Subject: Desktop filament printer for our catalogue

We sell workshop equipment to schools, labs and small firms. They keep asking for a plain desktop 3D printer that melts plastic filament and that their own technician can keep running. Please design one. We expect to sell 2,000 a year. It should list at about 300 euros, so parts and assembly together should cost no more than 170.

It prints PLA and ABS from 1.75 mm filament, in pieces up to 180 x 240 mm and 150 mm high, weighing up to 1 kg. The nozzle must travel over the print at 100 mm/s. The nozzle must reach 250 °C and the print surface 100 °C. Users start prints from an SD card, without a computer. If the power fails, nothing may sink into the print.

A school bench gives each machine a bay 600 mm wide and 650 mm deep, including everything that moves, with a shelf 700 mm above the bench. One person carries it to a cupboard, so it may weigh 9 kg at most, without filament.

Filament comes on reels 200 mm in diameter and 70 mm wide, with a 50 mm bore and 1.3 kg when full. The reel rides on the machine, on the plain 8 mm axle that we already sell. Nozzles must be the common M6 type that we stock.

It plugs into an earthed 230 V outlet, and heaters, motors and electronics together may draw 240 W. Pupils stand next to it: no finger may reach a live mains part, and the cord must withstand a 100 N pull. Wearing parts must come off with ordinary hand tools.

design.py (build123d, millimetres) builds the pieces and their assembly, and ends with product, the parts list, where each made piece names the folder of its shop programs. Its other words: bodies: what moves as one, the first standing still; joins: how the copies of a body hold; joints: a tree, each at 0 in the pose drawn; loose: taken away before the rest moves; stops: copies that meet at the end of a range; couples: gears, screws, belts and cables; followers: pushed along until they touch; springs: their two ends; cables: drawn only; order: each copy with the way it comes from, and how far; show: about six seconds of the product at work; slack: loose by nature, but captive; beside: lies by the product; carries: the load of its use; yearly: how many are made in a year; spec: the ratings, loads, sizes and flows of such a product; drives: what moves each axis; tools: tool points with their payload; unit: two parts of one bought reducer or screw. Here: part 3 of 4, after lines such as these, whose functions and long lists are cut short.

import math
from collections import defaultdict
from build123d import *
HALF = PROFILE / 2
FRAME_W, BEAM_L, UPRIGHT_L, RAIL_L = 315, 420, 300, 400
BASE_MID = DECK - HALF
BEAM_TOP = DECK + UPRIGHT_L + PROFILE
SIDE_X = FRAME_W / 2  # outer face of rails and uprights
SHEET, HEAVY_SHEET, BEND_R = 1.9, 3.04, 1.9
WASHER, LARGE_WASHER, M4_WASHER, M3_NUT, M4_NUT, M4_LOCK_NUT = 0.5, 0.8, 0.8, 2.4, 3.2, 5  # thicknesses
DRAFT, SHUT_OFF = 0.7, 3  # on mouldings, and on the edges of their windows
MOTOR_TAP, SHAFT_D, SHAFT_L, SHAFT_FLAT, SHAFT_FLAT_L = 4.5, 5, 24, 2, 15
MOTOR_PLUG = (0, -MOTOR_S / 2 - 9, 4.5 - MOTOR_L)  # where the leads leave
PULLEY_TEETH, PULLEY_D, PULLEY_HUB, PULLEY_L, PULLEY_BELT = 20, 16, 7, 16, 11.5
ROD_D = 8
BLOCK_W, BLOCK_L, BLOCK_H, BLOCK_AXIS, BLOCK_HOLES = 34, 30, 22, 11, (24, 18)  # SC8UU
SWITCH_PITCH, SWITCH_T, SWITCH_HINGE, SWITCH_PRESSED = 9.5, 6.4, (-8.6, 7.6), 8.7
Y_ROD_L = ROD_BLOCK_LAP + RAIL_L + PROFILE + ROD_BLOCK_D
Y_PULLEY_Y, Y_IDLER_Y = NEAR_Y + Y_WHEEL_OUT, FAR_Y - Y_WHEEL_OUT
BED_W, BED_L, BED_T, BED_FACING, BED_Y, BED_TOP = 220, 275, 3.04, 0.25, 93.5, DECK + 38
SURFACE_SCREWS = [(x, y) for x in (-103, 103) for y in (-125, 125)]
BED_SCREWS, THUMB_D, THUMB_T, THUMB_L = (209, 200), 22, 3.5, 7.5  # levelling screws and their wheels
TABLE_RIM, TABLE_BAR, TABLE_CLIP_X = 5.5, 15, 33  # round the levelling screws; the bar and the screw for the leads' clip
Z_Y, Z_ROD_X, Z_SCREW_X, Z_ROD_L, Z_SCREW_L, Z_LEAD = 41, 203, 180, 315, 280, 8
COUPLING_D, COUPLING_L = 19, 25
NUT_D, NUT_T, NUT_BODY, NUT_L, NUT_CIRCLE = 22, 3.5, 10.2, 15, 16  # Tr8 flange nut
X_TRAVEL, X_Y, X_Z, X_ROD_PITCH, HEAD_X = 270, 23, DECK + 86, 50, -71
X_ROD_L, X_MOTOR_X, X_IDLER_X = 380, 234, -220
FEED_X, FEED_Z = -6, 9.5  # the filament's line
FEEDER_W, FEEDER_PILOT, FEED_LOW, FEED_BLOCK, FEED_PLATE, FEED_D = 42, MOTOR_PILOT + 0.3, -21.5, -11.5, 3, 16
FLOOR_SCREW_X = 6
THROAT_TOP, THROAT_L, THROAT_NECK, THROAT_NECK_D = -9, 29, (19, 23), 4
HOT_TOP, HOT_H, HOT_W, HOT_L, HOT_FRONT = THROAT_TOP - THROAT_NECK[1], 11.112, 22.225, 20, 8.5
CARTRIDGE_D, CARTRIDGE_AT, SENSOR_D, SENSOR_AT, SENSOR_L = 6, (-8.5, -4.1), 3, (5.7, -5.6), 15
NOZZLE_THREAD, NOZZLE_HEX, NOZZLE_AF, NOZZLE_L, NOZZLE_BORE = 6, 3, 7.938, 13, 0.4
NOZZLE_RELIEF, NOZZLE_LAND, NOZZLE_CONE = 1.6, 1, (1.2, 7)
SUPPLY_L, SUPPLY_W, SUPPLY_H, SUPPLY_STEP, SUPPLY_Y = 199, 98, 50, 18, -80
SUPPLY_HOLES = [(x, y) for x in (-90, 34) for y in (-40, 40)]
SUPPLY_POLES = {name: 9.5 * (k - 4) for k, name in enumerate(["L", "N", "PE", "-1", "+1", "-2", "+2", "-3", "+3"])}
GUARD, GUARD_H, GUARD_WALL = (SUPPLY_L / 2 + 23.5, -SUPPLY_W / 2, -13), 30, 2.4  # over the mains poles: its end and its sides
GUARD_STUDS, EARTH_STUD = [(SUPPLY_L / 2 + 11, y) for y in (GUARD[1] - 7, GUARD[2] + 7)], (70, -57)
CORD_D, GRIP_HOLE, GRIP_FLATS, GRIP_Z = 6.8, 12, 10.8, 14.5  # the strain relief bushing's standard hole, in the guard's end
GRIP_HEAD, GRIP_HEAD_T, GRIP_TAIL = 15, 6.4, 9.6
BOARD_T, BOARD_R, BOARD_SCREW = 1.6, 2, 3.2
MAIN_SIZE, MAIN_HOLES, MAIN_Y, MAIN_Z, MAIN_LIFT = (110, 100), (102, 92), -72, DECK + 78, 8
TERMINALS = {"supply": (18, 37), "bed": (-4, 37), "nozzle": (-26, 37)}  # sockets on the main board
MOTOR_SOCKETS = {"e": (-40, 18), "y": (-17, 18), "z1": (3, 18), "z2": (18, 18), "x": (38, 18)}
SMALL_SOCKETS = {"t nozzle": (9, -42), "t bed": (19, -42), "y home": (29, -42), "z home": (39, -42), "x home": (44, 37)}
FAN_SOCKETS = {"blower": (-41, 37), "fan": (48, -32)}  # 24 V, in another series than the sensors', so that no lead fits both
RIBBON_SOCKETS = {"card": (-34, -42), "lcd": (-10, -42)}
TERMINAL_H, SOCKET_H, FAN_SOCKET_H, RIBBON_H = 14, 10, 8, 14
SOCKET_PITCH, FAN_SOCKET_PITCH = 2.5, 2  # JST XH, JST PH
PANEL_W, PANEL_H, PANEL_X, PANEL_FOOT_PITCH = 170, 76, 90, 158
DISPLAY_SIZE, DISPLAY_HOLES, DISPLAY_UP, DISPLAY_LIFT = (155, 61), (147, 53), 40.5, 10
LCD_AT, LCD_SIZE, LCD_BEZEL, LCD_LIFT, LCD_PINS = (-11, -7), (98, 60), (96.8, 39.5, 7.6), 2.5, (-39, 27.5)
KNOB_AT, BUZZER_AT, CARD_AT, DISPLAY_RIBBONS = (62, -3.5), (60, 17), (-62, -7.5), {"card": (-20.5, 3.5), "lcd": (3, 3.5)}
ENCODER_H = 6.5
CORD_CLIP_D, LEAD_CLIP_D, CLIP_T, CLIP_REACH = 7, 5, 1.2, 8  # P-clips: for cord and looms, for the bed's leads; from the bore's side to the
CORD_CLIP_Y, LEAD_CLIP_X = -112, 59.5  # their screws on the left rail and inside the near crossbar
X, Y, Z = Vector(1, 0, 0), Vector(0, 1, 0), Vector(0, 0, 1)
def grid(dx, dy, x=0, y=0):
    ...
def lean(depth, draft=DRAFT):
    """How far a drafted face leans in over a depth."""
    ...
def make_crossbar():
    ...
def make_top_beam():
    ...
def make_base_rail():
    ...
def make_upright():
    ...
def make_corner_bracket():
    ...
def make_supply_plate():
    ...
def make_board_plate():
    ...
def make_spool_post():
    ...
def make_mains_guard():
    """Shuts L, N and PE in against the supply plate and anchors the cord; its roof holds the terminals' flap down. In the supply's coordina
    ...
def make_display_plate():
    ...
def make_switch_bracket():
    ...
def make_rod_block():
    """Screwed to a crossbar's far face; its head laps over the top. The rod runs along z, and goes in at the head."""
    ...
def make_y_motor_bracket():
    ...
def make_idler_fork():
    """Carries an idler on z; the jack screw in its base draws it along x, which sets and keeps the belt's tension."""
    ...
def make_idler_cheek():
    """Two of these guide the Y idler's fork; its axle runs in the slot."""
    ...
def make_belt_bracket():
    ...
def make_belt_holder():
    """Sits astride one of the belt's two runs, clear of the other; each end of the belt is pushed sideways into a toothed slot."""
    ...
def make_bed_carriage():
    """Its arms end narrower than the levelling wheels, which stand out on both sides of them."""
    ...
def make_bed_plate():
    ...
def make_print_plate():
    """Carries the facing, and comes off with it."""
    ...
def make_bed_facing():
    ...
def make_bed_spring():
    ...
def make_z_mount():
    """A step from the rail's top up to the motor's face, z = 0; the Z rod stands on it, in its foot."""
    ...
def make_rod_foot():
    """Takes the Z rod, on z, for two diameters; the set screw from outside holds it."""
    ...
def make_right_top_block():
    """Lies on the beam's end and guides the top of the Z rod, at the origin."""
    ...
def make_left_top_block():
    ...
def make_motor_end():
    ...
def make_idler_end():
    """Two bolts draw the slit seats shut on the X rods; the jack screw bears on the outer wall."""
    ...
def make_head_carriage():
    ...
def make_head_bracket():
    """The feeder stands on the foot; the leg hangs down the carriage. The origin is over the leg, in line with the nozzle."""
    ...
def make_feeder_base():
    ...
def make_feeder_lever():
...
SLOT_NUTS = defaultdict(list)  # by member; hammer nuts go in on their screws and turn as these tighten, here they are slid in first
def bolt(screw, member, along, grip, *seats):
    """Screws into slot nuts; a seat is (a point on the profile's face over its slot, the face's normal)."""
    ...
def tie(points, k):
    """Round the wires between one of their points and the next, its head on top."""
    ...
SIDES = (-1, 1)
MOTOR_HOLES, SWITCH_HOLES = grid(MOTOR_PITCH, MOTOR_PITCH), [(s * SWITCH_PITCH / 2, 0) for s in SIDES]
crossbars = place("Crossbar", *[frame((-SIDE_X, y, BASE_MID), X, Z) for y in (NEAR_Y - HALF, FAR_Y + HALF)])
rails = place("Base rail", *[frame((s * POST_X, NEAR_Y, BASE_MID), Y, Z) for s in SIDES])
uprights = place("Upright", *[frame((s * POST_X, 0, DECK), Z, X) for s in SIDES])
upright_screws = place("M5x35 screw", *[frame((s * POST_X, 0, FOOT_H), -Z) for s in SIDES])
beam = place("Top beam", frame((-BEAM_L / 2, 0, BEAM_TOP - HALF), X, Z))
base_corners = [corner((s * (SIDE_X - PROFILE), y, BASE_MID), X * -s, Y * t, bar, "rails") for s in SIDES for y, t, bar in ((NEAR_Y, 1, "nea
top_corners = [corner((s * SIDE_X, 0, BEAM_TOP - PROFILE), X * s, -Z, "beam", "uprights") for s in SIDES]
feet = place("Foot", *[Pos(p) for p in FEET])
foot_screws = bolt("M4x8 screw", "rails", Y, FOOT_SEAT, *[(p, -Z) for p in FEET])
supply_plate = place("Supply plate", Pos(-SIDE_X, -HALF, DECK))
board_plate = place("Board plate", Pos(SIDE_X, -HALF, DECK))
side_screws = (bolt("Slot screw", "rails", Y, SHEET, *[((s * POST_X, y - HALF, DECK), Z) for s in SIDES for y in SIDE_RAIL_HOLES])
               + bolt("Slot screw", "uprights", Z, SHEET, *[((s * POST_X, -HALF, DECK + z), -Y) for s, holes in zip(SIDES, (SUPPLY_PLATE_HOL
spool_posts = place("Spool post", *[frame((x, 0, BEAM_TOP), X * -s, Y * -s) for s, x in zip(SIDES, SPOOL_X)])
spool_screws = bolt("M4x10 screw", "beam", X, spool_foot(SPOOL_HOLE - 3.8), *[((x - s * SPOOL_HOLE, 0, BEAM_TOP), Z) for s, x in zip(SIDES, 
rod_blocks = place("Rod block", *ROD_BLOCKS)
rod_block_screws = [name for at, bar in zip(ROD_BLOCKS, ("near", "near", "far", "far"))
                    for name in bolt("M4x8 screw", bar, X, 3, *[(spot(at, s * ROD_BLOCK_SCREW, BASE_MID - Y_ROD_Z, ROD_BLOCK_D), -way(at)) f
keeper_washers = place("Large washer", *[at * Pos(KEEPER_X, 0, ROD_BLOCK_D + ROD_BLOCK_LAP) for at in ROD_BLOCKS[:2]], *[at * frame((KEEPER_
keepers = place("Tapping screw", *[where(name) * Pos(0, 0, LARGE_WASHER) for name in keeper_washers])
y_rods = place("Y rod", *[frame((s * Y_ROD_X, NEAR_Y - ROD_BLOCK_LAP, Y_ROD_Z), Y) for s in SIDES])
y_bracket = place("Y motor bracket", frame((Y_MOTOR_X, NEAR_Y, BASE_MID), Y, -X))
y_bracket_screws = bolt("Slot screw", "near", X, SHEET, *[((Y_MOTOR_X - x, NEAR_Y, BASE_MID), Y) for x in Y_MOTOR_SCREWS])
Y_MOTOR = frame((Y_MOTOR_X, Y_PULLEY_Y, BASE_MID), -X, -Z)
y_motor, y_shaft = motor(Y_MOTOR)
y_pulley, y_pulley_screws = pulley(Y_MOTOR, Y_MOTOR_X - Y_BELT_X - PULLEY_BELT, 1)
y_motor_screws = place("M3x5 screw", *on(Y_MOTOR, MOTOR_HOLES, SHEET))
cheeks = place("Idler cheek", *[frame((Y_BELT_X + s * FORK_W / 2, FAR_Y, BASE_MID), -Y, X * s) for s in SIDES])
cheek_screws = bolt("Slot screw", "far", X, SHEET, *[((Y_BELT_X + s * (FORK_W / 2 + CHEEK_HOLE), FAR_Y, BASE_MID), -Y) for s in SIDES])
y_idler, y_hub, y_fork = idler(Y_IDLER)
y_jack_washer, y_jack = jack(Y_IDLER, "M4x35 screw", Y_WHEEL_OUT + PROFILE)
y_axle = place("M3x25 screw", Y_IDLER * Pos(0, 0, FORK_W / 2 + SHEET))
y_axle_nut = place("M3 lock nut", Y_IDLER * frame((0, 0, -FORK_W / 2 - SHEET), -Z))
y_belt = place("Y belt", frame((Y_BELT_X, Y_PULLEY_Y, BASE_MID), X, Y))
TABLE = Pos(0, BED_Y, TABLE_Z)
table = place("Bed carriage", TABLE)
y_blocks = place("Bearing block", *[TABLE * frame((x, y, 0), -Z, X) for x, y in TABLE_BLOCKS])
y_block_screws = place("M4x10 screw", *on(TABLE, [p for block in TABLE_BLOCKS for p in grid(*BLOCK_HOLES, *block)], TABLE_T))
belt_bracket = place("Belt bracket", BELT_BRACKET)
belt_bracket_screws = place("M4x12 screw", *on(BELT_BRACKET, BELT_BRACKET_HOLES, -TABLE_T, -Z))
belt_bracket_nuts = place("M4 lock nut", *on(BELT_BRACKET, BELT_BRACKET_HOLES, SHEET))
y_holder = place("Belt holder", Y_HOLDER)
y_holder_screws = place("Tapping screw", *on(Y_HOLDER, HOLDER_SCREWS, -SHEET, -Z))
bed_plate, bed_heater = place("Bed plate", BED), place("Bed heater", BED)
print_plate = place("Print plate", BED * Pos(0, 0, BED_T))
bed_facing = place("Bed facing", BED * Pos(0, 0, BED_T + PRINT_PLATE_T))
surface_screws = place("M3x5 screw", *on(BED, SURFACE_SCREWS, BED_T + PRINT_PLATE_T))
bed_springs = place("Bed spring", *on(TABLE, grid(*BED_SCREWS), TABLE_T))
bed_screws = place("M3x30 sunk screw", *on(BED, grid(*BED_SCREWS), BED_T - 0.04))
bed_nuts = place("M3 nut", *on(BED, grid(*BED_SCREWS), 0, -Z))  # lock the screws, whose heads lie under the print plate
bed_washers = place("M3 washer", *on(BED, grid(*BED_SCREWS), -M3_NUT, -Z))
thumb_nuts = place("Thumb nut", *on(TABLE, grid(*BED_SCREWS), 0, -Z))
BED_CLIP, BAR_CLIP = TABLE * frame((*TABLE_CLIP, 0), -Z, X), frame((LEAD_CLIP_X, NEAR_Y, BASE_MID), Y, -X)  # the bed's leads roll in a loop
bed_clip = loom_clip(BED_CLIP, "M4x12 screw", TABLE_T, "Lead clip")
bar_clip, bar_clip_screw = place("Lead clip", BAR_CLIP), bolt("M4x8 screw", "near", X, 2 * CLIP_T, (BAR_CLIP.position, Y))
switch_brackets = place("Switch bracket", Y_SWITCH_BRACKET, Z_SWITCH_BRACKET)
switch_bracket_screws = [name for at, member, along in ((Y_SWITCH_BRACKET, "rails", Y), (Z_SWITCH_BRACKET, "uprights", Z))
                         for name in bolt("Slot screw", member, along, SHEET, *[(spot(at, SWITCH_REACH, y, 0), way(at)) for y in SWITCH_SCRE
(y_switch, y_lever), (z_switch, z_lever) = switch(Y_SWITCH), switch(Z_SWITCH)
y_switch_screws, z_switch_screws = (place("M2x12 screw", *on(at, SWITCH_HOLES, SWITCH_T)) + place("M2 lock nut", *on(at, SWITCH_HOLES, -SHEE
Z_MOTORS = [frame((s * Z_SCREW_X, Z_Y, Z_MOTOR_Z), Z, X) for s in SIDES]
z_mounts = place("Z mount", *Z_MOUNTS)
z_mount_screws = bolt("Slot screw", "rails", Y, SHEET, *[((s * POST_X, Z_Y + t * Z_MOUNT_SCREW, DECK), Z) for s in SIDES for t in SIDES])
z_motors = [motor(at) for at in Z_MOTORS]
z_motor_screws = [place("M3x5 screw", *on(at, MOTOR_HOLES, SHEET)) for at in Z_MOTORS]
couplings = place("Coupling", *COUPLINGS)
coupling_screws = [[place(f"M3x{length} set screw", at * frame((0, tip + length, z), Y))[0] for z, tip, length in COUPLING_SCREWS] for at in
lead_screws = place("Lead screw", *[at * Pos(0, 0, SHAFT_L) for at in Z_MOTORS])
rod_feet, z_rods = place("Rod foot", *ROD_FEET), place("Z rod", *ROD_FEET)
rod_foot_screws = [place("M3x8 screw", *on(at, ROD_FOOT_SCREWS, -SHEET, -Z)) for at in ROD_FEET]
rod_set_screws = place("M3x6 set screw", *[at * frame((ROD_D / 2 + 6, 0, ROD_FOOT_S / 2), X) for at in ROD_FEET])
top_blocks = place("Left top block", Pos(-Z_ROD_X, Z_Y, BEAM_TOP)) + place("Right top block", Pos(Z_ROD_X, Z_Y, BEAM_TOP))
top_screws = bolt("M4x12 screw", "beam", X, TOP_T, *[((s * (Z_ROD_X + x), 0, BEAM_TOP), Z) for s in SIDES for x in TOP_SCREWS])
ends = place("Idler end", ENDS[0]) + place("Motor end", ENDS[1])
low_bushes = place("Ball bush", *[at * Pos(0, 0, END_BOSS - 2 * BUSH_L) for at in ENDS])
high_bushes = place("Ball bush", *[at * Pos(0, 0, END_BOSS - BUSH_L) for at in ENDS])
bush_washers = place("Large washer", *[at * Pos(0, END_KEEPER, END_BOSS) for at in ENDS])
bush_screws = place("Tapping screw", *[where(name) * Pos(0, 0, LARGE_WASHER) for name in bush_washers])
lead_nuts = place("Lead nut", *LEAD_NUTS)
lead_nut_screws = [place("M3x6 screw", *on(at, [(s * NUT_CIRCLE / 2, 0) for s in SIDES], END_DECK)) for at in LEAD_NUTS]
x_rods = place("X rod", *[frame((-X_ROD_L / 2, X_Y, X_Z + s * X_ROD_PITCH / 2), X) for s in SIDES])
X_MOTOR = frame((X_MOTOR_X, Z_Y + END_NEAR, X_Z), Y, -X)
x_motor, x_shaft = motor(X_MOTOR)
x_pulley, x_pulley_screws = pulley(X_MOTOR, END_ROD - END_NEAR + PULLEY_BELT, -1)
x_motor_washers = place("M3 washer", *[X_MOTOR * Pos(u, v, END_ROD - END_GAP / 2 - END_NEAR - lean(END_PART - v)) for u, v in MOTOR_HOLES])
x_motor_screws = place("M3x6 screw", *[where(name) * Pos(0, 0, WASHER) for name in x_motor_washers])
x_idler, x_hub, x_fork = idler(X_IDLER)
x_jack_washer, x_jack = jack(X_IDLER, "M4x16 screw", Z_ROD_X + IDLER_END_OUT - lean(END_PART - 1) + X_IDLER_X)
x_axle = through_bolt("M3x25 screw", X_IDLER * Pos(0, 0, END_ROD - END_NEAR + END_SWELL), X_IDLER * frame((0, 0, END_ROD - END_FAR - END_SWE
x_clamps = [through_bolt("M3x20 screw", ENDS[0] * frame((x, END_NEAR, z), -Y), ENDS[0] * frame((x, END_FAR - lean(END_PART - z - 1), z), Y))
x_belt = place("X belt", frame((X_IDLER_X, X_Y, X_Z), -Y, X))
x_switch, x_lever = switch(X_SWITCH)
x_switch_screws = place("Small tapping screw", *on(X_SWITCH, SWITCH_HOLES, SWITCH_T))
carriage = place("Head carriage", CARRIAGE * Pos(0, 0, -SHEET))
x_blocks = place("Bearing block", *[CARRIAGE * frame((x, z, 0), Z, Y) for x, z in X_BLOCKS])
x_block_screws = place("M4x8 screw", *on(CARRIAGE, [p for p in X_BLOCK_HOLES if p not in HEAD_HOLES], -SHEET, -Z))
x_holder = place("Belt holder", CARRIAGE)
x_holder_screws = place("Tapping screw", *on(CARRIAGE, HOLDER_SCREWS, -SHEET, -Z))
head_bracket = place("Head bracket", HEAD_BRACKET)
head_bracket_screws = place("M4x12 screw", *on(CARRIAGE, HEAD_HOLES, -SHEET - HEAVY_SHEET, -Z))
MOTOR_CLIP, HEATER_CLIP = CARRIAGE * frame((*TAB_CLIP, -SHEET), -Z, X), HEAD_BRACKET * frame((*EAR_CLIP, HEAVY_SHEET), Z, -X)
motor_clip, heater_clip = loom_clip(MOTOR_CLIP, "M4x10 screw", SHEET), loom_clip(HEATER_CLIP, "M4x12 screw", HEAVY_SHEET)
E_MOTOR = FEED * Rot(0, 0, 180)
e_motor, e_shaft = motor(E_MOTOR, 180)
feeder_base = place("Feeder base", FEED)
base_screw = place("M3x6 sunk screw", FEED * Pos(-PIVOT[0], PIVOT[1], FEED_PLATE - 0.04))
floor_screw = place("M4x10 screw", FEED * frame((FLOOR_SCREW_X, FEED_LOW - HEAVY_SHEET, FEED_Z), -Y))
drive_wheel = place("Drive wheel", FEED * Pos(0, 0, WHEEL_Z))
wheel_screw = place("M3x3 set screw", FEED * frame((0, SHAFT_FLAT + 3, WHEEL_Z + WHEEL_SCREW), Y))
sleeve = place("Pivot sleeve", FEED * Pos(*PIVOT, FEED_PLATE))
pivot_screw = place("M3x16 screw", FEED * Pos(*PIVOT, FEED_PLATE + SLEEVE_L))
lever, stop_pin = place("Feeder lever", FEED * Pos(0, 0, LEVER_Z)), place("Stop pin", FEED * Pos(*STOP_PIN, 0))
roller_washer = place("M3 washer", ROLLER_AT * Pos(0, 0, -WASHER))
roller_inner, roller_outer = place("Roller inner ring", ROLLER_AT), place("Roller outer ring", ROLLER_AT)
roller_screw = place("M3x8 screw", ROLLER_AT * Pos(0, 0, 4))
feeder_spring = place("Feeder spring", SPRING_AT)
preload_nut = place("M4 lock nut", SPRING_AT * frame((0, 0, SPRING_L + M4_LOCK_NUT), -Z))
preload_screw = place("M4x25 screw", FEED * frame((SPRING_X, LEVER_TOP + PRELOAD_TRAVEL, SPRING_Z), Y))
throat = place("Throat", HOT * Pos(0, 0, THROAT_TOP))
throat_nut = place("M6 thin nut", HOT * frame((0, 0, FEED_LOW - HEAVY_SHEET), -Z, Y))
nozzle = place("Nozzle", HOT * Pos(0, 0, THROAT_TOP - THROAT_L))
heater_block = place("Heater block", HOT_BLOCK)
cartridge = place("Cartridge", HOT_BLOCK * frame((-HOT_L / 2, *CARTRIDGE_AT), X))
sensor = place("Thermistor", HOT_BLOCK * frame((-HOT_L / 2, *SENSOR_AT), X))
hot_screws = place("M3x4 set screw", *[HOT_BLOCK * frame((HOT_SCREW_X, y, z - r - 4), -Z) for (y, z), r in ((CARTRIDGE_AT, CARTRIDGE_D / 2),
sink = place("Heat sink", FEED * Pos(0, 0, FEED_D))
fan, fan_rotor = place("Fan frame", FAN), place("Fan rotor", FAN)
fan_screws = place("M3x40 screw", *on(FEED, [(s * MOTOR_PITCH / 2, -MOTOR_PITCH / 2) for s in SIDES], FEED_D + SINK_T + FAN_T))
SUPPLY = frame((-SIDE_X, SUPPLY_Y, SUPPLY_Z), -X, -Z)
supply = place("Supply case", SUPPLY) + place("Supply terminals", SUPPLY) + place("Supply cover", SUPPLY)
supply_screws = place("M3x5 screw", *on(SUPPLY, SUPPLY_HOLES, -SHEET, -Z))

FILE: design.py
studs = place("Stud", *on(SUPPLY, GUARD_STUDS + [EARTH_STUD], -SHEET))  # self-clinching, their heads flush in the plate's back
guard = place("Mains guard", SUPPLY)
guard_nuts = place("M4 lock nut", *on(SUPPLY, GUARD_STUDS, GUARD_WALL))
GRIP = SUPPLY * Pos(GUARD[0] - lean(GRIP_Z), SUPPLY_POLES["N"], GRIP_Z) * Rot(0, -DRAFT, 0) * frame((0, 0, 0), X, Z)
cord_grip = place("Cord grip", GRIP)
EARTH = SUPPLY * Pos(*EARTH_STUD, M4_NUT)  # the plate is left bare under the first nut
earth_nut, earth_ring = place("M4 nut", EARTH * Pos(0, 0, -M4_NUT)), place("Ring terminal", EARTH) + place("Ring sleeve", EARTH)
earth_lock_nut = place("M4 lock nut", EARTH * Pos(0, 0, RING_T))
MAIN = frame((SIDE_X + MAIN_LIFT, MAIN_Y, MAIN_Z), X, Y)
main_board = place("Main board", MAIN)
main_posts = place("Short standoff", *on(MAIN, grid(*MAIN_HOLES), -MAIN_LIFT))
main_post_screws = place("M3x5 screw", *on(MAIN, grid(*MAIN_HOLES), -MAIN_LIFT - SHEET, -Z))
main_screws = place("M3x5 screw", *on(MAIN, grid(*MAIN_HOLES), BOARD_T))
# Each header is turned so that its key lies as its footprint has it.
main_sockets = [name for piece, points, turn in (("Terminal block", TERMINALS, 0), ("Motor connector", MOTOR_SOCKETS, 180), ("Small connector", SMALL_SOCKETS, 180),
                                                ("Fan connector", FAN_SOCKETS, 0), ("Ribbon connector", RIBBON_SOCKETS, 180))
                for name in place(piece, *[MAIN * Pos(u, v, BOARD_T) * Rot(0, 0, turn) for u, v in points.values()])]
PLUG = frame((-33, -16, 194), (math.cos(math.radians(20)), 0, math.sin(math.radians(20))), (-math.sin(math.radians(20)), 0, math.cos(math.radians(20))))
mains_plug = place("Mains plug", PLUG) + place("Mains pins", PLUG)
CLIP = frame((-SIDE_X, CORD_CLIP_Y, BASE_MID), -X, Z)
cord_clip = place("Cord clip", CLIP)
clip_screw = bolt("M4x8 screw", "rails", Y, 2 * CLIP_T, (CLIP.position, -X))
BLOWER = Pos(-252, -72, 28.3) * Rot(42, 0, 0) * Rot(0, 0, 25)
blower = place("Blower case", BLOWER) + place("Blower cover", BLOWER) + place("Blower wheel", BLOWER)
SUPPLY_PAIR = [(-174, -150, 34), (-163, -178, 20), (-137, -188, 19), (-133, -188, 19), (-84, -187, 30), (1, -187, 36), (83, -187, 24), (87, -187, 24), (118, -183, 44), (120, -181, 46),
               (148, -156, 78), (184, -130, 102), (196, -85, 145)]
BED_LOOP = [(23, 164, 40), (23, 171, 26), (23, 164, 12), (23, 146, 5), (23, 70, 5), (35, 0, 5), (54, -39, 6), (55, -43, 6), (62, -80, 5), (68, -122, 5), (70, -141, 9)]  # long enough for the whole stroke
ties = [name for points, k in ((SUPPLY_PAIR, 2), (SUPPLY_PAIR, 6), (SUPPLY_PAIR, 8), (BED_LOOP, 6)) for name in tie(points, k)]

# Display
display_plate = place("Display plate", frame((PANEL_X, HALF, BEAM_TOP), Z, -Y))
display_plate_screws = bolt("Slot screw", "beam", X, SHEET, *[((PANEL_X + s * PANEL_FOOT_PITCH / 2, 0, BEAM_TOP), Z) for s in SIDES])
DISPLAY = frame((PANEL_X, HALF - SHEET - DISPLAY_LIFT - BOARD_T, BEAM_TOP + DISPLAY_UP), Y, -X)
display_board = place("Display board", DISPLAY)
display_posts = place("Long standoff", *on(DISPLAY, grid(*DISPLAY_HOLES), BOARD_T))
display_post_screws = place("M3x5 screw", *on(DISPLAY, grid(*DISPLAY_HOLES), BOARD_T + DISPLAY_LIFT + SHEET))
display_screws = place("M3x5 screw", *on(DISPLAY, grid(*DISPLAY_HOLES), 0, -Z))
LCD = DISPLAY * Pos(*LCD_AT, 2 * BOARD_T + LCD_LIFT)
lcd = place("LCD header", LCD) + place("LCD board", LCD) + place("LCD bezel", LCD) + place("LCD screen", LCD)
CARD = DISPLAY * frame((*CARD_AT, 0), -Z, -X)
card_socket, card = place("Card socket", CARD), place("SD card", CARD)
display_sockets = place("Ribbon connector", *[DISPLAY * frame((u, v, 0), -Z, -X) for u, v in DISPLAY_RIBBONS.values()])
ENCODER = DISPLAY * Pos(*KNOB_AT, BOARD_T + ENCODER_H)
encoder, encoder_shaft = place("Encoder body", ENCODER), place("Encoder shaft", ENCODER)
knob = place("Knob", ENCODER * Pos(0, 0, 7.5))


def copies(piece, shape):
    return [at * shape for at in PLACES[piece]]


if __name__ == "__main__":
    assembly = Compound(children=[
        *copies("Crossbar", make_crossbar()),  # Crossbar
        *copies("Base rail", make_base_rail()),  # Base rail
        *copies("Upright", make_upright()),  # Upright
        *copies("Top beam", make_top_beam()),  # Top beam
        *copies("Corner bracket", make_corner_bracket()),  # Corner bracket
        *copies("Supply plate", make_supply_plate()),  # Supply plate
        *copies("Board plate", make_board_plate()),  # Board plate
        *copies("Spool post", make_spool_post()),  # Spool post
        *copies("Mains guard", make_mains_guard()),  # Mains guard
        *copies("Display plate", make_display_plate()),  # Display plate
        *copies("Switch bracket", make_switch_bracket()),  # Switch bracket
        *copies("Rod block", make_rod_block()),  # Rod block
        *copies("Y motor bracket", make_y_motor_bracket()),  # Y motor bracket
        *copies("Idler cheek", make_idler_cheek()),  # Idler cheek
        *copies("Idler fork", make_idler_fork()),  # Idler fork
        *copies("Belt bracket", make_belt_bracket()),  # Belt bracket
        *copies("Belt holder", make_belt_holder()),  # Belt holder
        *copies("Bed carriage", make_bed_carriage()),  # Bed carriage
        *copies("Bed plate", make_bed_plate()),  # Bed plate
        *copies("Print plate", make_print_plate()),  # Print plate
        *copies("Bed facing", make_bed_facing()),  # Bed facing
        *copies("Bed spring", make_bed_spring()),  # Bed spring
        *copies("Z mount", make_z_mount()),  # Z mount
        *copies("Rod foot", make_rod_foot()),  # Rod foot
        *copies("Left top block", make_left_top_block()),  # Left top block
        *copies("Right top block", make_right_top_block()),  # Right top block
        *copies("Motor end", make_motor_end()),  # Motor end
        *copies("Idler end", make_idler_end()),  # Idler end
        *copies("Head carriage", make_head_carriage()),  # Head carriage
        *copies("Head bracket", make_head_bracket()),  # Head bracket
        *copies("Feeder base", make_feeder_base()),  # Feeder base
        *copies("Feeder lever", make_feeder_lever()),  # Feeder lever
        *copies("Pivot sleeve", make_pivot_sleeve()),  # Pivot sleeve
        *copies("Feeder spring", make_feeder_spring()),  # Feeder spring
        *copies("Drive wheel", make_drive_wheel()),  # Drive wheel
        *copies("Throat", make_throat()),  # Throat
        *copies("Heater block", make_heater_block()),  # Heater block
        *copies("Nozzle", make_nozzle()),  # Nozzle
        *copies("Heat sink", make_heat_sink()),  # Heat sink
        *copies("Main board", make_main_board()),  # Main board
        *copies("Display board", make_display_board()),  # Display board
        *copies("Motor caps", make_motor_caps()),  # Motor caps
        *copies("Motor stator", make_motor_stator()),  # Motor stator
        *copies("Motor plug", make_motor_plug()),  # Motor plug
        *copies("Motor shaft", make_motor_shaft()),  # Motor shaft
        *copies("Bearing block", make_bearing_block()),  # Bearing block
        *copies("Ball bush", make_ball_bush()),  # Ball bush
        *copies("Lead nut", make_lead_nut()),  # Lead nut
        *copies("Coupling", make_coupling()),  # Coupling
        *copies("Pulley", make_pulley()),  # Pulley
        *copies("Idler wheel", make_idler_wheel()),  # Idler wheel
        *copies("Idler hub", make_idler_hub()),  # Idler hub
        *copies("Switch case", make_switch_case()),  # Switch case
        *copies("Switch terminals", make_switch_terminals()),  # Switch terminals
        *copies("Switch lever", make_switch_lever()),  # Switch lever
        *copies("Fan frame", make_fan_frame()),  # Fan frame
        *copies("Fan rotor", make_fan_rotor()),  # Fan rotor
        *copies("Blower case", make_blower_case()),  # Blower case
        *copies("Blower cover", make_blower_cover()),  # Blower cover
        *copies("Blower wheel", make_blower_wheel()),  # Blower wheel
        *copies("Supply case", make_supply_case()),  # Supply case
        *copies("Supply terminals", make_supply_terminals()),  # Supply terminals
        *copies("Supply cover", make_supply_cover()),  # Supply cover
        *copies("Mains plug", make_mains_plug()),  # Mains plug
        *copies("Mains pins", make_mains_pins()),  # Mains pins
        *copies("Cord clip", p_clip(CORD_CLIP_D)),  # Cord clip
        *copies("Lead clip", p_clip(LEAD_CLIP_D)),  # Lead clip
        *copies("Cord grip", make_cord_grip()),  # Cord grip
        *copies("Cable tie", make_cable_tie()),  # Cable tie
        *copies("Bed heater", make_bed_heater()),  # Bed heater
        *copies("Ribbon connector", make_ribbon_connector()),  # Ribbon connector
        *copies("LCD header", make_lcd_header()),  # LCD header
        *copies("LCD board", make_lcd_board()),  # LCD board
        *copies("LCD bezel", make_lcd_bezel()),  # LCD bezel
        *copies("LCD screen", make_lcd_screen()),  # LCD screen
        *copies("Card socket", make_card_socket()),  # Card socket
        *copies("Encoder body", make_encoder_body()),  # Encoder body
        *copies("Encoder shaft", make_encoder_shaft()),  # Encoder shaft
        *copies("Knob", make_knob()),  # Knob
        *copies("Foot", make_foot()),  # Foot
        *copies("Slot nut", make_slot_nut()),  # Slot nut
        *copies("Thumb nut", make_thumb_nut()),  # Thumb nut
        *copies("Stop pin", make_stop_pin()),  # Stop pin
        *copies("Slot screw", make_slot_screw()),  # Slot screw
        *copies("Tapping screw", tapping_screw(2.9, 9.5)),  # Tapping screw
        *copies("Small tapping screw", tapping_screw(2.2, 12)),  # Small tapping screw
        *copies("Stud", plain(4, 12)),  # Stud
        *copies("Ring terminal", make_ring_terminal()),  # Ring terminal
        *copies("Ring sleeve", make_ring_sleeve()),  # Ring sleeve
        *copies("X rod", shaft(X_ROD_L)),  # X rod
        *copies("Y rod", shaft(Y_ROD_L)),  # Y rod
        *copies("Z rod", shaft(Z_ROD_L)),  # Z rod
        *copies("Lead screw", shaft(Z_SCREW_L)),  # Lead screw
        *copies("X belt", belt(X_MOTOR_X - X_IDLER_X)),  # X belt
        *copies("Y belt", belt(Y_IDLER_Y - Y_PULLEY_Y)),  # Y belt
        *copies("Roller inner ring", ring(3, 5.2, 4)),  # Roller inner ring
        *copies("Roller outer ring", make_roller_outer()),  # Roller outer ring
        *copies("Cartridge", plain(CARTRIDGE_D, HOT_L)),  # Cartridge

        *copies("Thermistor", plain(SENSOR_D, SENSOR_L)),  # Thermistor
        *copies("Terminal block", make_terminal()),  # Terminal block
        *copies("Motor connector", connector(4)),  # Motor connector
        *copies("Small connector", connector(2)),  # Small connector
        *copies("Fan connector", make_fan_connector()),  # Fan connector
        *copies("SD card", make_card()),  # SD card
        *copies("Short standoff", hexagon(3, 5.5, MAIN_LIFT)),  # Short standoff
        *copies("Long standoff", hexagon(3, 5.5, DISPLAY_LIFT)),  # Long standoff
        *copies("M3x5 screw", button_screw(3, 5)),  # M3x5 screw
        *copies("M3x6 screw", button_screw(3, 6)),  # M3x6 screw
        *copies("M3x8 screw", button_screw(3, 8)),  # M3x8 screw
        *copies("M3x16 screw", button_screw(3, 16)),  # M3x16 screw
        *copies("M3x20 screw", button_screw(3, 20)),  # M3x20 screw
        *copies("M3x25 screw", button_screw(3, 25)),  # M3x25 screw
        *copies("M4x8 screw", button_screw(4, 8)),  # M4x8 screw
        *copies("M4x10 screw", button_screw(4, 10)),  # M4x10 screw
        *copies("M4x12 screw", button_screw(4, 12)),  # M4x12 screw
        *copies("M4x16 screw", button_screw(4, 16)),  # M4x16 screw
        *copies("M4x25 screw", button_screw(4, 25)),  # M4x25 screw
        *copies("M4x35 screw", button_screw(4, 35)),  # M4x35 screw
        *copies("M5x35 screw", button_screw(5, 35)),  # M5x35 screw
        *copies("M2x12 screw", cap_screw(2, 12)),  # M2x12 screw
        *copies("M3x40 screw", cap_screw(3, 40)),  # M3x40 screw
        *copies("M3x6 sunk screw", sunk_screw(6)),  # M3x6 sunk screw
        *copies("M3x30 sunk screw", sunk_screw(30)),  # M3x30 sunk screw
        *copies("M3x3 set screw", set_screw(3)),  # M3x3 set screw
        *copies("M3x4 set screw", set_screw(4)),  # M3x4 set screw
        *copies("M3x5 set screw", set_screw(5)),  # M3x5 set screw
        *copies("M3x6 set screw", set_screw(6)),  # M3x6 set screw
        *copies("M3 washer", ring(3.2, 7, WASHER)),  # M3 washer
        *copies("Large washer", ring(3.2, 9, LARGE_WASHER)),  # Large washer
        *copies("M4 washer", ring(4.3, 9, M4_WASHER)),  # M4 washer
        *copies("M2 lock nut", hexagon(2, 4, 1.6, 0.6)),  # M2 lock nut
        *copies("M3 nut", hexagon(3, 5.5, M3_NUT)),  # M3 nut
        *copies("M3 lock nut", hexagon(3, 5.5, M3_NUT, 1.6)),  # M3 lock nut
        *copies("M4 nut", hexagon(4, 7, M4_NUT)),  # M4 nut
        *copies("M4 lock nut", hexagon(4, 7, M4_NUT, M4_LOCK_NUT - M4_NUT)),  # M4 lock nut
        *copies("M6 thin nut", hexagon(6, 10, 3.2)),  # M6 thin nut
    ])

# ======== The product

def made(name, material, finish, **more):
    return {name: {"folder": name.lower().replace(" ", "_"), "material": material, "finish": finish, **more}}


def bought(unit, *parts):
    """A bought unit; a part is (name, material, finish, grams) or has its threads and other words last."""
    return {name: {"bought": unit, "material": material, "finish": finish, "grams": grams, **dict(*more)} for name, material, finish, grams, *more in parts}


def thread(d, pitch, start, end, male=False):
    return {"male": male, "d": d, "pitch": pitch, "from": list(start), "to": list(end)}


def tapped_holes(d, pitch, points, z0, z1):
    return {"threads": [thread(d, pitch, (x, y, z0), (x, y, z1)) for x, y in points]}


PIECES = {}
for name in ("Crossbar", "Base rail", "Upright", "Top beam"):
    PIECES |= made(name, "aluminium 6063-T6", "aluminium")
for name in ("Supply plate", "Board plate", "Display plate", "Switch bracket", "Y motor bracket", "Idler cheek", "Belt bracket", "Z mount", "Head carriage", "Head bracket"):
    PIECES |= made(name, "steel DC01", "black paint")
for name in ("Rod block", "Left top block", "Right top block"):
    PIECES |= made(name, "ABS", "black plastic")
for name in ("Motor end", "Idler end"):
    PIECES |= made(name, "PC-ABS", "#2c2d2c plastic")
PIECES |= (
    made("Corner bracket", "aluminium A380", "aluminium")
    | made("Spool post", "aluminium A380", "black paint")
    | made("Mains guard", "ABS V0", "black plastic")
    | made("Belt holder", "PA6", "#e07818 plastic")
    | made("Idler fork", "aluminium 6063-T6", "aluminium")
    | made("Rod foot", "aluminium 6061-T6", "aluminium")
    | made("Bed carriage", "aluminium 5052-H32", "aluminium")
    | made("Bed plate", "aluminium 5052-H32", "aluminium", **tapped_holes(3, 0.5, SURFACE_SCREWS, BED_T, 0))
    | made("Print plate", "aluminium 5052-H32", "aluminium")
    | made("Bed facing", "PC", "#b27c4a plastic")
    | made("Bed spring", "spring steel", "blackened steel")
    | made("Feeder spring", "spring steel", "blackened steel")
    | made("Feeder base", "aluminium 6063-T6", "aluminium", threads=[thread(6, 1, (FEED_X, FEED_LOW, FEED_Z), (FEED_X, FEED_BLOCK, FEED_Z)), thread(4, 0.7, (FLOOR_SCREW_X, FEED_LOW, FEED_Z), (FLOOR_SCREW_X, FEED_BLOCK, FEED_Z))])
    | made("Feeder lever", "aluminium 6061-T6", "aluminium")
    | made("Pivot sleeve", "brass C360", "brass")
    | made("Drive wheel", "brass C360", "brass")
    | made("Throat", "stainless steel 303", "stainless steel", threads=[thread(6, 1, (0, 0, 0), (0, 0, -THROAT_NECK[0]), True), thread(6, 1, (0, 0, -THROAT_NECK[1]), (0, 0, -THROAT_L), True)])
    | made("Heater block", "aluminium 6061-T6", "aluminium", threads=[thread(6, 1, (0, 0, 0), (0, 0, -HOT_H)), *[thread(3, 0.5, (HOT_SCREW_X, y, -HOT_H), (HOT_SCREW_X, y, z)) for y, z in (CARTRIDGE_AT, SENSOR_AT)]])
    | made("Nozzle", "brass C360", "brass", threads=[thread(6, 1, (0, 0, 0), (0, 0, NOZZLE_RELIEF - NOZZLE_THREAD), True)])
    | made("Heat sink", "aluminium 6063-T6", "aluminium")
    | made("Main board", "FR4", "#b02020 paint")
    | made("Display board", "FR4", "black paint")
    | bought("stepper motor 17HS4401 with plug, NEMA 17, 42 x 40, D shaft 5, 0.42 N m, 1.7 A",
             ("Motor caps", "die-cast aluminium", "aluminium", 53, tapped_holes(3, 0.5, MOTOR_HOLES, 0, -MOTOR_TAP)), ("Motor stator", "laminated steel", "black paint", 222),
             ("Motor plug", "PA6", "white plastic", 1), ("Motor shaft", "stainless steel 303", "ground steel", 4))
    | bought("housed linear ball bush 8, block 34 x 30 x 22, 274 N", ("Bearing block", "aluminium", "aluminium", 52, tapped_holes(4, 0.7, grid(*BLOCK_HOLES), 0, 8)))
    | bought("linear ball bush 8 x 15 x 24, standard, 274 N", ("Ball bush", "bearing steel", "ground steel", 14))
    | bought(f"hardened chromed linear shaft 8 h6 x {X_ROD_L}, 60 HRC", ("X rod", "hardened shaft steel", "chrome", 150))
    | bought(f"hardened chromed linear shaft 8 h6 x {Y_ROD_L}, 60 HRC", ("Y rod", "hardened shaft steel", "chrome", 172))
    | bought(f"hardened chromed linear shaft 8 h6 x {Z_ROD_L}, 60 HRC", ("Z rod", "hardened shaft steel", "chrome", 126))
    | bought(f"lead screw Tr8 x 8, four starts, {Z_SCREW_L} long, with flange nut",
             ("Lead screw", "steel", "#6b5a48 steel", 88), ("Lead nut", "brass", "brass", 14, tapped_holes(3, 0.5, [(s * NUT_CIRCLE / 2, 0) for s in SIDES], 0, -NUT_T)))
    | bought("beam coupling 19 x 25, bores 5 and 8", ("Coupling", "aluminium", "aluminium", 14, {"threads": [thread(3, 0.5, (0, r, z), (0, COUPLING_D / 2, z)) for (z, _, _), r in zip(COUPLING_SCREWS, (SHAFT_D / 2, ROD_D / 2))]}))
    | bought("timing pulley GT2, 20 teeth, 6 mm belt, bore 5", ("Pulley", "aluminium 6061", "aluminium", 6, {"threads": [thread(3, 0.5, Z * PULLEY_HUB / 2 + n * SHAFT_D / 2, Z * PULLEY_HUB / 2 + n * PULLEY_D / 2) for n in (X, Y)]}))
    | bought("idler pulley GT2, 20 teeth, on ball bearings, bore 3", ("Idler wheel", "aluminium", "aluminium", 4), ("Idler hub", "bearing steel", "ground steel", 1))
    | bought("timing belt round-tooth 2 mm, 6 wide, 948 long", ("X belt", "rubber", "black rubber", 7, {"flexible": True}))
    | bought("timing belt round-tooth 2 mm, 6 wide, 740 long", ("Y belt", "rubber", "black rubber", 5.5, {"flexible": True}))
    | bought("subminiature microswitch with lever, 20 x 10, 5 A, solder",
             ("Switch case", "pbt", "black plastic", 1.3), ("Switch terminals", "brass", "silver-plated", 0.3), ("Switch lever", "stainless steel 301", "stainless steel", 0.15))
    | bought("axial fan with brushless motor, 40 x 40 x 10, 24 V 1.2 W, 11 m3/h", ("Fan frame", "pbt, glass-filled", "black plastic", 10), ("Fan rotor", "pbt, glass-filled", "dark grey plastic", 7))
    | bought("blower fan 70 x 12, 24 V 3 W", ("Blower case", "pbt", "black plastic", 16), ("Blower cover", "steel", "#7f8886 paint", 17), ("Blower wheel", "pbt", "black plastic", 15))
    | bought("enclosed power supply 230 V to 24 V 240 W, 10 A, fused, 199 x 98 x 50",
             ("Supply case", "aluminium", "#a0a0a0 aluminium", 690, tapped_holes(3, 0.5, SUPPLY_HOLES, 0, 5)), ("Supply terminals", "pbt", "black plastic", 40), ("Supply cover", "pc", "clear", 2))
    | bought("European mains plug CEE 7/7, angled, 10 A, 1.5 m cord 3 x 1 mm2", ("Mains plug", "pvc", "black plastic", 150), ("Mains pins", "brass", "nickel", 7))
    | bought("nylon P-clip, cord clamp for a 7 mm cord, M4", ("Cord clip", "PA6", "black plastic", 0.7))
    | bought("nylon P-clip, cord clamp for a 5 mm bundle, M4", ("Lead clip", "PA6", "white plastic", 0.6))
    | bought("strain relief bushing, hole 12 x 10.8, round cord 6.8", ("Cord grip", "PA6", "black plastic", 1.5))
    | bought("nylon cable tie 2.5 x 100", ("Cable tie", "PA6", "white plastic", 0.15))
    | bought(f"knurled levelling nut M3, {THUMB_D} x {THUMB_L}", ("Thumb nut", "aluminium", "aluminium", 3.7, tapped_holes(3, 0.5, [(0, 0)], 0, THUMB_L)))
    | bought("etched foil heater 24 V 150 W, 196 x 250, with 100 k thermistor and thermal fuse", ("Bed heater", "silicone", "#8a3a1c rubber", 60))
    | bought("cartridge heater 6 x 20, 24 V 40 W", ("Cartridge", "stainless steel 304", "stainless steel", 4))
    | bought("thermistor 100 k in a sleeve 3 x 15", ("Thermistor", "stainless steel 304", "stainless steel", 1))
    | bought("screw terminal block, 2 poles, pcb 5.08 mm, 16 A", ("Terminal block", "PA6", "#5f9f78 plastic", 3))
    | bought("JST XH header and plug, 4 poles, 3 A", ("Motor connector", "PA6", "white plastic", 1))
    | bought("JST XH header and plug, 2 poles, 3 A", ("Small connector", "PA6", "white plastic", 0.6))
    | bought("JST PH header and plug, 2 poles, 2 A", ("Fan connector", "PA6", "white plastic", 0.3))
    | bought("IDC box header and ribbon plug, 2 x 5 poles", ("Ribbon connector", "pbt", "black plastic", 3))
    | bought("character LCD module 2004, 20 x 4, 98 x 60, 5 V, with pin header",
             ("LCD header", "pbt", "black plastic", 1), ("LCD board", "glass-filled epoxy board", "#0a7a48 paint", 19), ("LCD bezel", "mild steel", "black paint", 15), ("LCD screen", "glass", "#2040c0 plastic", 34))
    | bought("SD card socket, push-pull", ("Card socket", "stainless steel", "stainless steel", 2))
    | bought("SD card", ("SD card", "ABS", "#1080c0 plastic", 2))
    | bought("EC11 rotary encoder with push switch, 20 detents, shaft 6 x 20", ("Encoder body", "zinc steel", "zinc steel", 4.5), ("Encoder shaft", "aluminium", "aluminium", 1.4))
    | bought("control knob for shaft 6 mm D, 15 x 16, black", ("Knob", "abs", "black plastic", 2))
    | bought("rubber foot 20 x 15, screw hole M4, 9 kg", ("Foot", "rubber", "black rubber", 5))
    | bought("hammer nut for profile 20, slot 6, M4, steel", ("Slot nut", "mild steel", "zinc steel", 1.2, tapped_holes(4, 0.7, [(0, 0)], 1.3, -3.1)))
    | bought("button head screw ISO 7380 M4 x 8 with captive washer", ("Slot screw", "steel", "zinc steel", 1.6, {"threads": [thread(4, 0.7, (0, 0, 0), (0, 0, LARGE_WASHER - 8), True)]}))
    | bought("large or penny washer ISO7093 M3, 9 x 0.8, zinc steel", ("Large washer", "mild steel", "zinc steel", 0.35))
    | bought("crimp ring terminal M4, red, 0.5-1.5 mm2", ("Ring terminal", "copper, tinned", "tin", 0.56), ("Ring sleeve", "pvc", "red plastic", 0.08))
    | bought("brass hexagon spacer M3 x 8, tapped through", ("Short standoff", "brass", "brass", 1.4, tapped_holes(3, 0.5, [(0, 0)], 0, MAIN_LIFT)))
    | bought("brass hexagon spacer M3 x 10, tapped through", ("Long standoff", "brass", "brass", 1.8, tapped_holes(3, 0.5, [(0, 0)], 0, DISPLAY_LIFT)))
)
STANDARD = {
    **{f"M{d}x{n} screw": f"ISO7380 M{d}x{n}" for d, lengths in ((3, (5, 6, 8, 16, 20, 25)), (4, (8, 10, 12, 16, 25, 35)), (5, (35,))) for n in lengths},
    **{f"M3x{n} set screw": f"ISO4026 M3x{n}" for n in (3, 4, 5, 6)},  # those on the motors' shafts go in with thread locker
    **{f"M3x{n} sunk screw": f"ISO10642 M3x{n}" for n in (6, 30)},
    **{f"M{d} lock nut": f"ISO10511 M{d}" for d in (2, 3, 4)},
    "M2x12 screw": "ISO4762 M2x12", "M3x40 screw": "ISO4762 M3x40", "Tapping screw": "TAPPING 2.9x9.5", "Small tapping screw": "TAPPING 2.2x12", "Stud": "STUD M4x12",
    "Stop pin": "ISO2338 3x6", "M3 washer": "ISO7089 M3", "M4 washer": "ISO7089 M4", "M3 nut": "ISO4032 M3", "M4 nut": "ISO4032 M4", "M6 thin nut": "ISO4035 M6", "Roller inner ring": "BEARING 623", "Roller outer ring": "BEARING 623",
}
PIECES |= {name: {"bought": size, **({"finish": "zinc steel"} if "ISO7380" in size else {})} for name, size in STANDARD.items()}


# Order of assembly

def put(names, come_from=None, travel=30):
    return [{"put": list(names), **({"from": list(come_from), "travel": travel} if come_from else {})}]


def drive(names, travel=22, sign=1, brought=None):
    """Screws, nuts and standoffs go in along their own axes; those that point the same way share a step."""
    ways = defaultdict(list)
    for name in names:
        ways[tuple(round(sign * v, 4) + 0 for v in way(where(name)))].append(name)
    if brought:
        return [{"put": group, "path": [list(Vector(axis) * travel), list(brought)]} for axis, group in ways.items()]
    return [step for axis, group in ways.items() for step in put(group, axis, travel)]


def aside(name, steps, come_from, travel=50):
    return [{"group": name, "steps": steps}] + put(["@" + name], come_from, travel)


def wound(names):
    return [{"put": names, "in_place": "wound"}]


def z_drive(k):
    (case, spindle), low_screw = z_motors[k], coupling_screws[k][:1]
    return aside(f"z drive {k + 1}", put(case + spindle) + put([z_mounts[k]], Z) + drive(z_motor_screws[k]) + put([couplings[k]], Z) + drive(low_screw)
                 + put([rod_feet[k]], Z) + drive(rod_foot_screws[k]), Z)


def end_steps(k):
    return (put([ends[k]]) + put([low_bushes[k]], Z, 60) + put([high_bushes[k]], Z) + drive([bush_washers[k]]) + drive([bush_screws[k]])
            + put([lead_nuts[k]], -Z, 70) + drive(lead_nut_screws[k]))


def bolt_steps(under, screw, nut):
    return drive(under) + drive(screw, 30) + drive(nut)


FEEDER_STEPS = (
    put(e_motor + e_shaft) + aside("feeder base", put(feeder_base) + put(stop_pin, Y), Y, 30) + drive(base_screw) + put(drive_wheel, Y) + drive(wheel_screw, 30) + put(sleeve, Y)
    + put(feeder_spring, Z, 40) + put(preload_nut, Z, 30)
    + aside("lever", put(lever) + put(roller_washer, Y) + put(roller_inner + roller_outer, Y) + drive(roller_screw), Y, 20)
    + drive(pivot_screw) + drive(preload_screw, 30))
HEAD_STEPS = (
    put(carriage) + put(x_blocks, -Y) + drive(x_block_screws) + put(x_holder, -Y) + drive(x_holder_screws) + put(head_bracket, Y) + drive(head_bracket_screws, 60)
    + bolt_steps(*heater_clip) + aside("feeder", FEEDER_STEPS, Z) + drive(floor_screw) + bolt_steps(*motor_clip)
    + put(throat, -Z) + drive(throat_nut)
    + aside("hot end", put(heater_block) + put(cartridge + sensor, -X) + drive(hot_screws), -Z, 20) + put(nozzle, -Z)
    + put(sink, Y) + put(fan + fan_rotor, Y) + drive(fan_screws, 45))
BRIDGE_STEPS = (
    end_steps(1) + aside("x motor", put(x_motor + x_shaft) + put(x_pulley, Y) + drive(x_pulley_screws), -Y) + drive(x_motor_washers) + drive(x_motor_screws)
    + put(x_switch + x_lever, Z) + drive(x_switch_screws) + put(x_rods, -X, 40)
    + aside("head", HEAD_STEPS, -X, 170)
    + aside("idler end", end_steps(0) + put(x_fork, -Z, 45) + drive(x_jack_washer) + drive(x_jack) + put(x_idler + x_hub, -Z, 45) + bolt_steps(*x_axle), -X, 40)
    + bolt_steps(*x_clamps[0]) + bolt_steps(*x_clamps[1])
    + wound(x_belt))
ORDER = (
    put(crossbars[:1]) + put(SLOT_NUTS["near"], X, FRAME_W) + put(rails, Y) + put(SLOT_NUTS["rails"], Y, RAIL_L + 10)
    + put(crossbars[1:], Y) + put(SLOT_NUTS["far"], X, FRAME_W)
    + put([bracket[0] for bracket, _ in base_corners], Z) + drive([name for _, screws in base_corners for name in screws], 24, brought=Z * 30)
    + put(feet, -Z) + drive(foot_screws)
    + put(y_bracket, Y) + drive(y_bracket_screws)
    + aside("y motor", put(y_motor + y_shaft) + put(y_pulley, -X) + drive(y_pulley_screws), X, 45) + drive(y_motor_screws) + put(bar_clip, Z) + drive(bar_clip_screw)
    + drive(y_jack_washer) + drive(y_jack, 40) + put(y_fork, -Y) + put(cheeks, -Y, 40) + drive(cheek_screws) + put(y_idler + y_hub, -Y) + drive(y_axle, 30) + drive(y_axle_nut)
    + put(rod_blocks, Z, 40)
    + aside("table", put(table) + put(y_blocks, -Z) + drive(y_block_screws) + put(belt_bracket, -Z) + drive(belt_bracket_screws) + drive(belt_bracket_nuts)
            + put(y_holder, X) + drive(y_holder_screws) + bolt_steps(*bed_clip), Z)
    + put(y_rods, -Y, Y_ROD_L + 20) + drive(rod_block_screws) + drive(keeper_washers) + drive(keepers) + wound(y_belt)  # the rods line the blocks up before these are tightened
    + put(bed_springs, Z) + aside("bed", put(bed_plate) + drive(bed_screws, 35) + drive(bed_nuts, 35) + drive(bed_washers, 35) + put(bed_heater, -Z, 35)
            + put(print_plate, Z) + put(bed_facing, Z) + drive(surface_screws), Z)
    + drive(thumb_nuts, 12)
    + put(uprights, Z) + drive(upright_screws, 40) + put(SLOT_NUTS["uprights"], Z, UPRIGHT_L)
    + z_drive(0) + z_drive(1)
    + aside("y switch", put(switch_brackets[:1]) + put(y_switch + y_lever, -X) + drive(y_switch_screws), Z)
    + aside("z switch", put(switch_brackets[1:]) + put(z_switch + z_lever, Y) + drive(z_switch_screws), Z) + drive(switch_bracket_screws)
    + put(z_rods, Z) + drive(rod_set_screws) + aside("bridge", BRIDGE_STEPS, Z, Z_ROD_L) + drive(z_mount_screws, 12)  # tightened with the bridge low, which sets the rods' distance
    + put(lead_screws, Z, 90) + drive([screws[1] for screws in coupling_screws])
    + put(beam, Z) + put(SLOT_NUTS["beam"], X, BEAM_L)
    + put([bracket[0] for bracket, _ in top_corners], -Y) + drive([name for _, screws in top_corners for name in screws], 10)
    + put(top_blocks, Z) + drive(top_screws) + put(spool_posts, Z) + drive(spool_screws)
    + aside("supply", put(supply_plate) + drive(studs, sign=-1) + drive(earth_nut) + put(earth_ring, -X) + drive(earth_lock_nut)
            + put(supply, -X) + drive(supply_screws) + put(guard, -X, 55) + drive(guard_nuts) + drive(cord_grip, 12), Z)
    + aside("controller", put(board_plate) + drive(main_posts) + drive(main_post_screws) + aside("main board", put(main_board) + put(main_sockets, X), X) + drive(main_screws), Z)
    + drive(side_screws)
    + put(display_plate, Z) + drive(display_plate_screws) + drive(display_posts, sign=-1) + drive(display_post_screws)
    + aside("display", put(display_board) + put(lcd, Y) + put(encoder + encoder_shaft, Y) + put(card_socket + display_sockets, -Y), -Y) + drive(display_screws)
    + put(knob, Y) + put(card, X) + put(mains_plug, -Y) + put(cord_clip, -X) + drive(clip_screw) + put(blower, -X, 60) + [{"put": ties, "in_place": "tied"}])


def hinge(name, parent, at, **more):
    return {"name": name, "type": "hinge", "on": parent, "moves": name, "at": list(at.position), "axis": list(way(at)), **more}


def lever_hinge(name, parent, at):
    return hinge(name, parent, at * frame((*SWITCH_HINGE, SWITCH_T / 2), -Z), range=[0, 10.5])


# Cables

RED, BLACK, WHITE, GREY, EARTH_WIRE = "#b0202c rubber", "black rubber", "white rubber", "#a0a0a4 rubber", "#8fb030 rubber"


def cable(d, finish, *points):
    """A point is (x, y, z) on the frame, or (body, point). The cable runs smoothly through them."""
    bodies, spots = zip(*[(p[0], Vector(p[1])) if isinstance(tuple(p)[0], str) else ("frame", Vector(p)) for p in points])
    legs = [(b - a).normalized() for a, b in zip(spots, spots[1:])]
    ways = legs[:1] + [(a + b).normalized() for a, b in zip(legs, legs[1:])] + legs[-1:]
    return [{"d": d, "finish": finish, "through": [[body, [round(v, 2) for v in p], [round(v, 3) for v in w]] for body, p, w in zip(bodies, spots, ways)]}]


def riding(body, *points):
    return [(body, p) for p in points]


def over_beam(x0, x1):
    """Draped over the top beam, from its front to its back."""
    return [(x0 + (x1 - x0) * k / 4, y, BEAM_TOP + z) for k, (y, z) in enumerate(((22, -15), (13, 3), (0, 7), (-13, 3), (-22, -15)))]


def shifted(points, by):
    return [(p[0], Vector(p[1]) + by) if isinstance(tuple(p)[0], str) else Vector(p) + by for p in points]


def into_terminal(name, pole):
    u, v = TERMINALS[name]
    return [spot(MAIN, u + pole * 2.54, v + dv, BOARD_T + h) for dv, h in ((17, 24), (15, 11), (3.5, 8))]


def into_socket(at, pole=0, pitch=SOCKET_PITCH, top=SOCKET_H):
    return [spot(MAIN, at[0] + pole * pitch / 2, at[1], BOARD_T + h) for h in (SOCKET_H + 9, top)]


def from_supply(pole):
    return [spot(SUPPLY, x, SUPPLY_POLES[pole], 22.5) for x in (SUPPLY_END + 8, SUPPLY_L / 2 + 6)]


def from_motor(at):
    return [spot(at, *Vector(MOTOR_PLUG) - Y * out) for out in (0, 8)]


def from_switch(at, pole):
    return [spot(at, 8 * pole, y, SWITCH_T / 2) for y in (-9.3, -14)]


def ribbon(name, *stations):
    """Ten cores side by side between the two boards' headers of that name, the red one on pin 1; a station is a point and the way that the ribbon's width lies there."""
    stations = [(spot(DISPLAY, *DISPLAY_RIBBONS[name], -RIBBON_H) - Z * 3, X), *stations, (spot(MAIN, *RIBBON_SOCKETS[name], BOARD_T + RIBBON_H) - Z * 3, -Y)]
    return [c for k in range(10) for c in cable(1.27, GREY if k else "#8a5060 rubber", *[Vector(p) + Vector(w).normalized() * 1.27 * (4.5 - k) for p, w in stations])]


def through_clip(at, *along, d=CORD_CLIP_D):
    return [spot(at, -d / 2 - CLIP_REACH, y, d / 2 + CLIP_T) for y in along]


CORD_END = [spot(GRIP, 0, 0, z) for z in (GRIP_HEAD_T + 1, -GRIP_TAIL - 2)]
EARTH_SLACK = [spot(SUPPLY, *p) for p in ((106, -25, 8), (109, -20, 4), (116, -18.5, 8), (117, -18.5, 17), (112, -19, 22.5))]
HEATER_LOOM, MOTOR_LOOM = through_clip(HEATER_CLIP, -6) + [(37, -90, 133)], through_clip(MOTOR_CLIP, 6) + [(168, -146, 72)]


def bed_lead(in_clips, in_loop):
    """From the heater, down through the carriage and its clip, round the loop and up through the crossbar's clip."""
    x = TABLE_CLIP_X - LEAD_CLIP_D / 2 - CLIP_REACH
    on_bed = [spot(TABLE, x, y, z) for y, z in ((-113, 12.2), (-100, 12.2), (-62, 10), (-47, 6.5), (-38, -1.5))] + through_clip(BED_CLIP, 6, -6, d=LEAD_CLIP_D) + [spot(TABLE, x, 50, -7)]
    return shifted(riding("bed", *on_bed), in_clips) + shifted(BED_LOOP, in_loop) + shifted(through_clip(BAR_CLIP, -7, 0, 8, d=LEAD_CLIP_D), in_clips)

# Mains: 230 V 1.3 A by the cord, anchored in the guard by its bushing, to the supply's L, N and PE; the supply's fuse is in the live core.
# PE is the longest core, so the last to come off, and goes on to a stud on the supply plate. Pulling the plug is the stop.
# 24 V 10 A: supply to the main board's terminal by 2 x 1.5 mm2; a 10 A fuse for the bed, a 5 A fuse for all else.
# 5 V 0.5 A: step-down converter on the main board; controller, drivers' logic, and the display by two ribbons. 3.3 V: card, on the display board.
# Motors x, y, both z (in parallel) and feed: four A4988 modules, 1 A a phase, by 4 x 0.2 mm2.
# Bed heater 6.3 A (2 x 1.5 mm2), cartridge 1.7 A (2 x 0.5 mm2), blower 0.13 A: low-side transistors. The heat sink's fan, 0.05 A, always runs.
# The bed has a thermal fuse; the cartridge has only the controller's watch on its thermistor.
# Two thermistors: analogue inputs with 4k7 pull-ups. Three home switches: inputs with pull-ups. The motors have no brakes or encoders.
# Fan and blower end in JST PH plugs, thermistors and switches in JST XH: no sensor's lead fits a 24 V outlet.
CABLES = (
    cable(CORD_D, BLACK, ("plug", spot(PLUG, *PLUG_NECK)), spot(PLUG, *PLUG_NECK + PLUG_CORD * 12), (-14, 8, 305), *over_beam(-19, 9)[:-1], (22, -25, 339), (62, -35, 291), (128, -45, 232), (180, -50, 174), (207, -78, 121),
          (203, -120, 68), (172, -165, 34), (125, -179, 16), (32, -177, 33), (-84, -177, 30), (-140, -178, 16), (-159, -173, 13), (-164, -155, 13), *through_clip(CLIP, -12, 12), (-167, -76, 7), (-171, -58, 13), *CORD_END)
    + sum((cable(2.4, colour, CORD_END[1], *slack, *from_supply(pole)[::-1]) for pole, colour, slack in (("L", "#6b3f22 rubber", []), ("N", "#2a4fa0 rubber", []), ("PE", EARTH_WIRE, EARTH_SLACK))), [])
    + cable(2.4, EARTH_WIRE, *from_supply("PE"), *[spot(SUPPLY, *p) for p in ((105, -30, 12), (103, -42, 6), (101.6, -49, 5), (99, -56, 5))], *[spot(EARTH, x, 0, RING_AXIS) for x in (RING_END + 4, RING_END - 6)])
    + cable(7, BLACK, *riding("head", HEATER_LOOM[0], *through_clip(HEATER_CLIP, 10), (-136, 82, 104), (-149, 86, 122)), (-150, 110, 140), (-121, 159, 180), (-77, 120, 265), *over_beam(-42, -20), (-1, -35, 251), (15, -60, 182), HEATER_LOOM[1])
    + cable(7, BLACK, *riding("head", MOTOR_LOOM[0], *through_clip(MOTOR_CLIP, -10), (-82, 53, 206)), (-81, 103, 214), (-61, 130, 264), *over_beam(-33, -9), (19, -40, 250), (74, -80, 168), (116, -125, 122), (145, -147, 86), MOTOR_LOOM[1])
    + cable(3.2, BLACK, *riding("head", from_motor(E_MOTOR)[0], (HEAD_X - 10, 44, X_Z + 40), MOTOR_LOOM[0]))
    + cable(3.2, BLACK, MOTOR_LOOM[1], (190, -140, 72), (202, -125, 105), *into_socket(MOTOR_SOCKETS["e"]))
    + cable(3.2, WHITE, *from_motor(Y_MOTOR), (62, -78, 21), (74, -92, 12), (78, -135, 8), (110, -160, 8), (165, -162, 12), (198, -146, 42), (215, -115, 85), *into_socket(MOTOR_SOCKETS["y"]))
    + cable(3.2, WHITE, *from_motor(Z_MOTORS[0]), (-172, -12, 8), (-148, -50, 8), (-142, -105, 8), (-118, -150, 8), (-60, -156, 8), (110, -154, 8), (170, -152, 9), (205, -105, 28), (214, -75, 90), *into_socket(MOTOR_SOCKETS["z1"]))
    + cable(3.2, WHITE, *from_motor(Z_MOTORS[1]), (190, -25, 16), (208, -48, 45), (206, -54, 105), *into_socket(MOTOR_SOCKETS["z2"]))
    + cable(3.2, WHITE, *riding("bridge", *from_motor(X_MOTOR)), (232, -40, 30), (222, -60, 30), (204, -40, 105), *into_socket(MOTOR_SOCKETS["x"]))
    + ribbon("lcd", ((88, -19, 360), X), ((97, -18, 330), X), ((128, -22, 246), X), ((157, -30, 195), (1, 0, 0.5)), ((190, -40, 158), (1, -0.6, 0.9)), ((222, -62, 90), -Y), ((224, -78, 35), -Y), ((198, -82, 26), -Y))
    + ribbon("card", ((109, -22, 360), X), ((111, -21, 330), X), ((133, -26, 248), X), ((161, -34, 197), (1, 0, 0.5)), ((196, -44, 160), (1, -0.6, 0.9)), ((228, -80, 90), -Y), ((230, -100, 35), -Y), ((196, -106, 28), -Y))
)
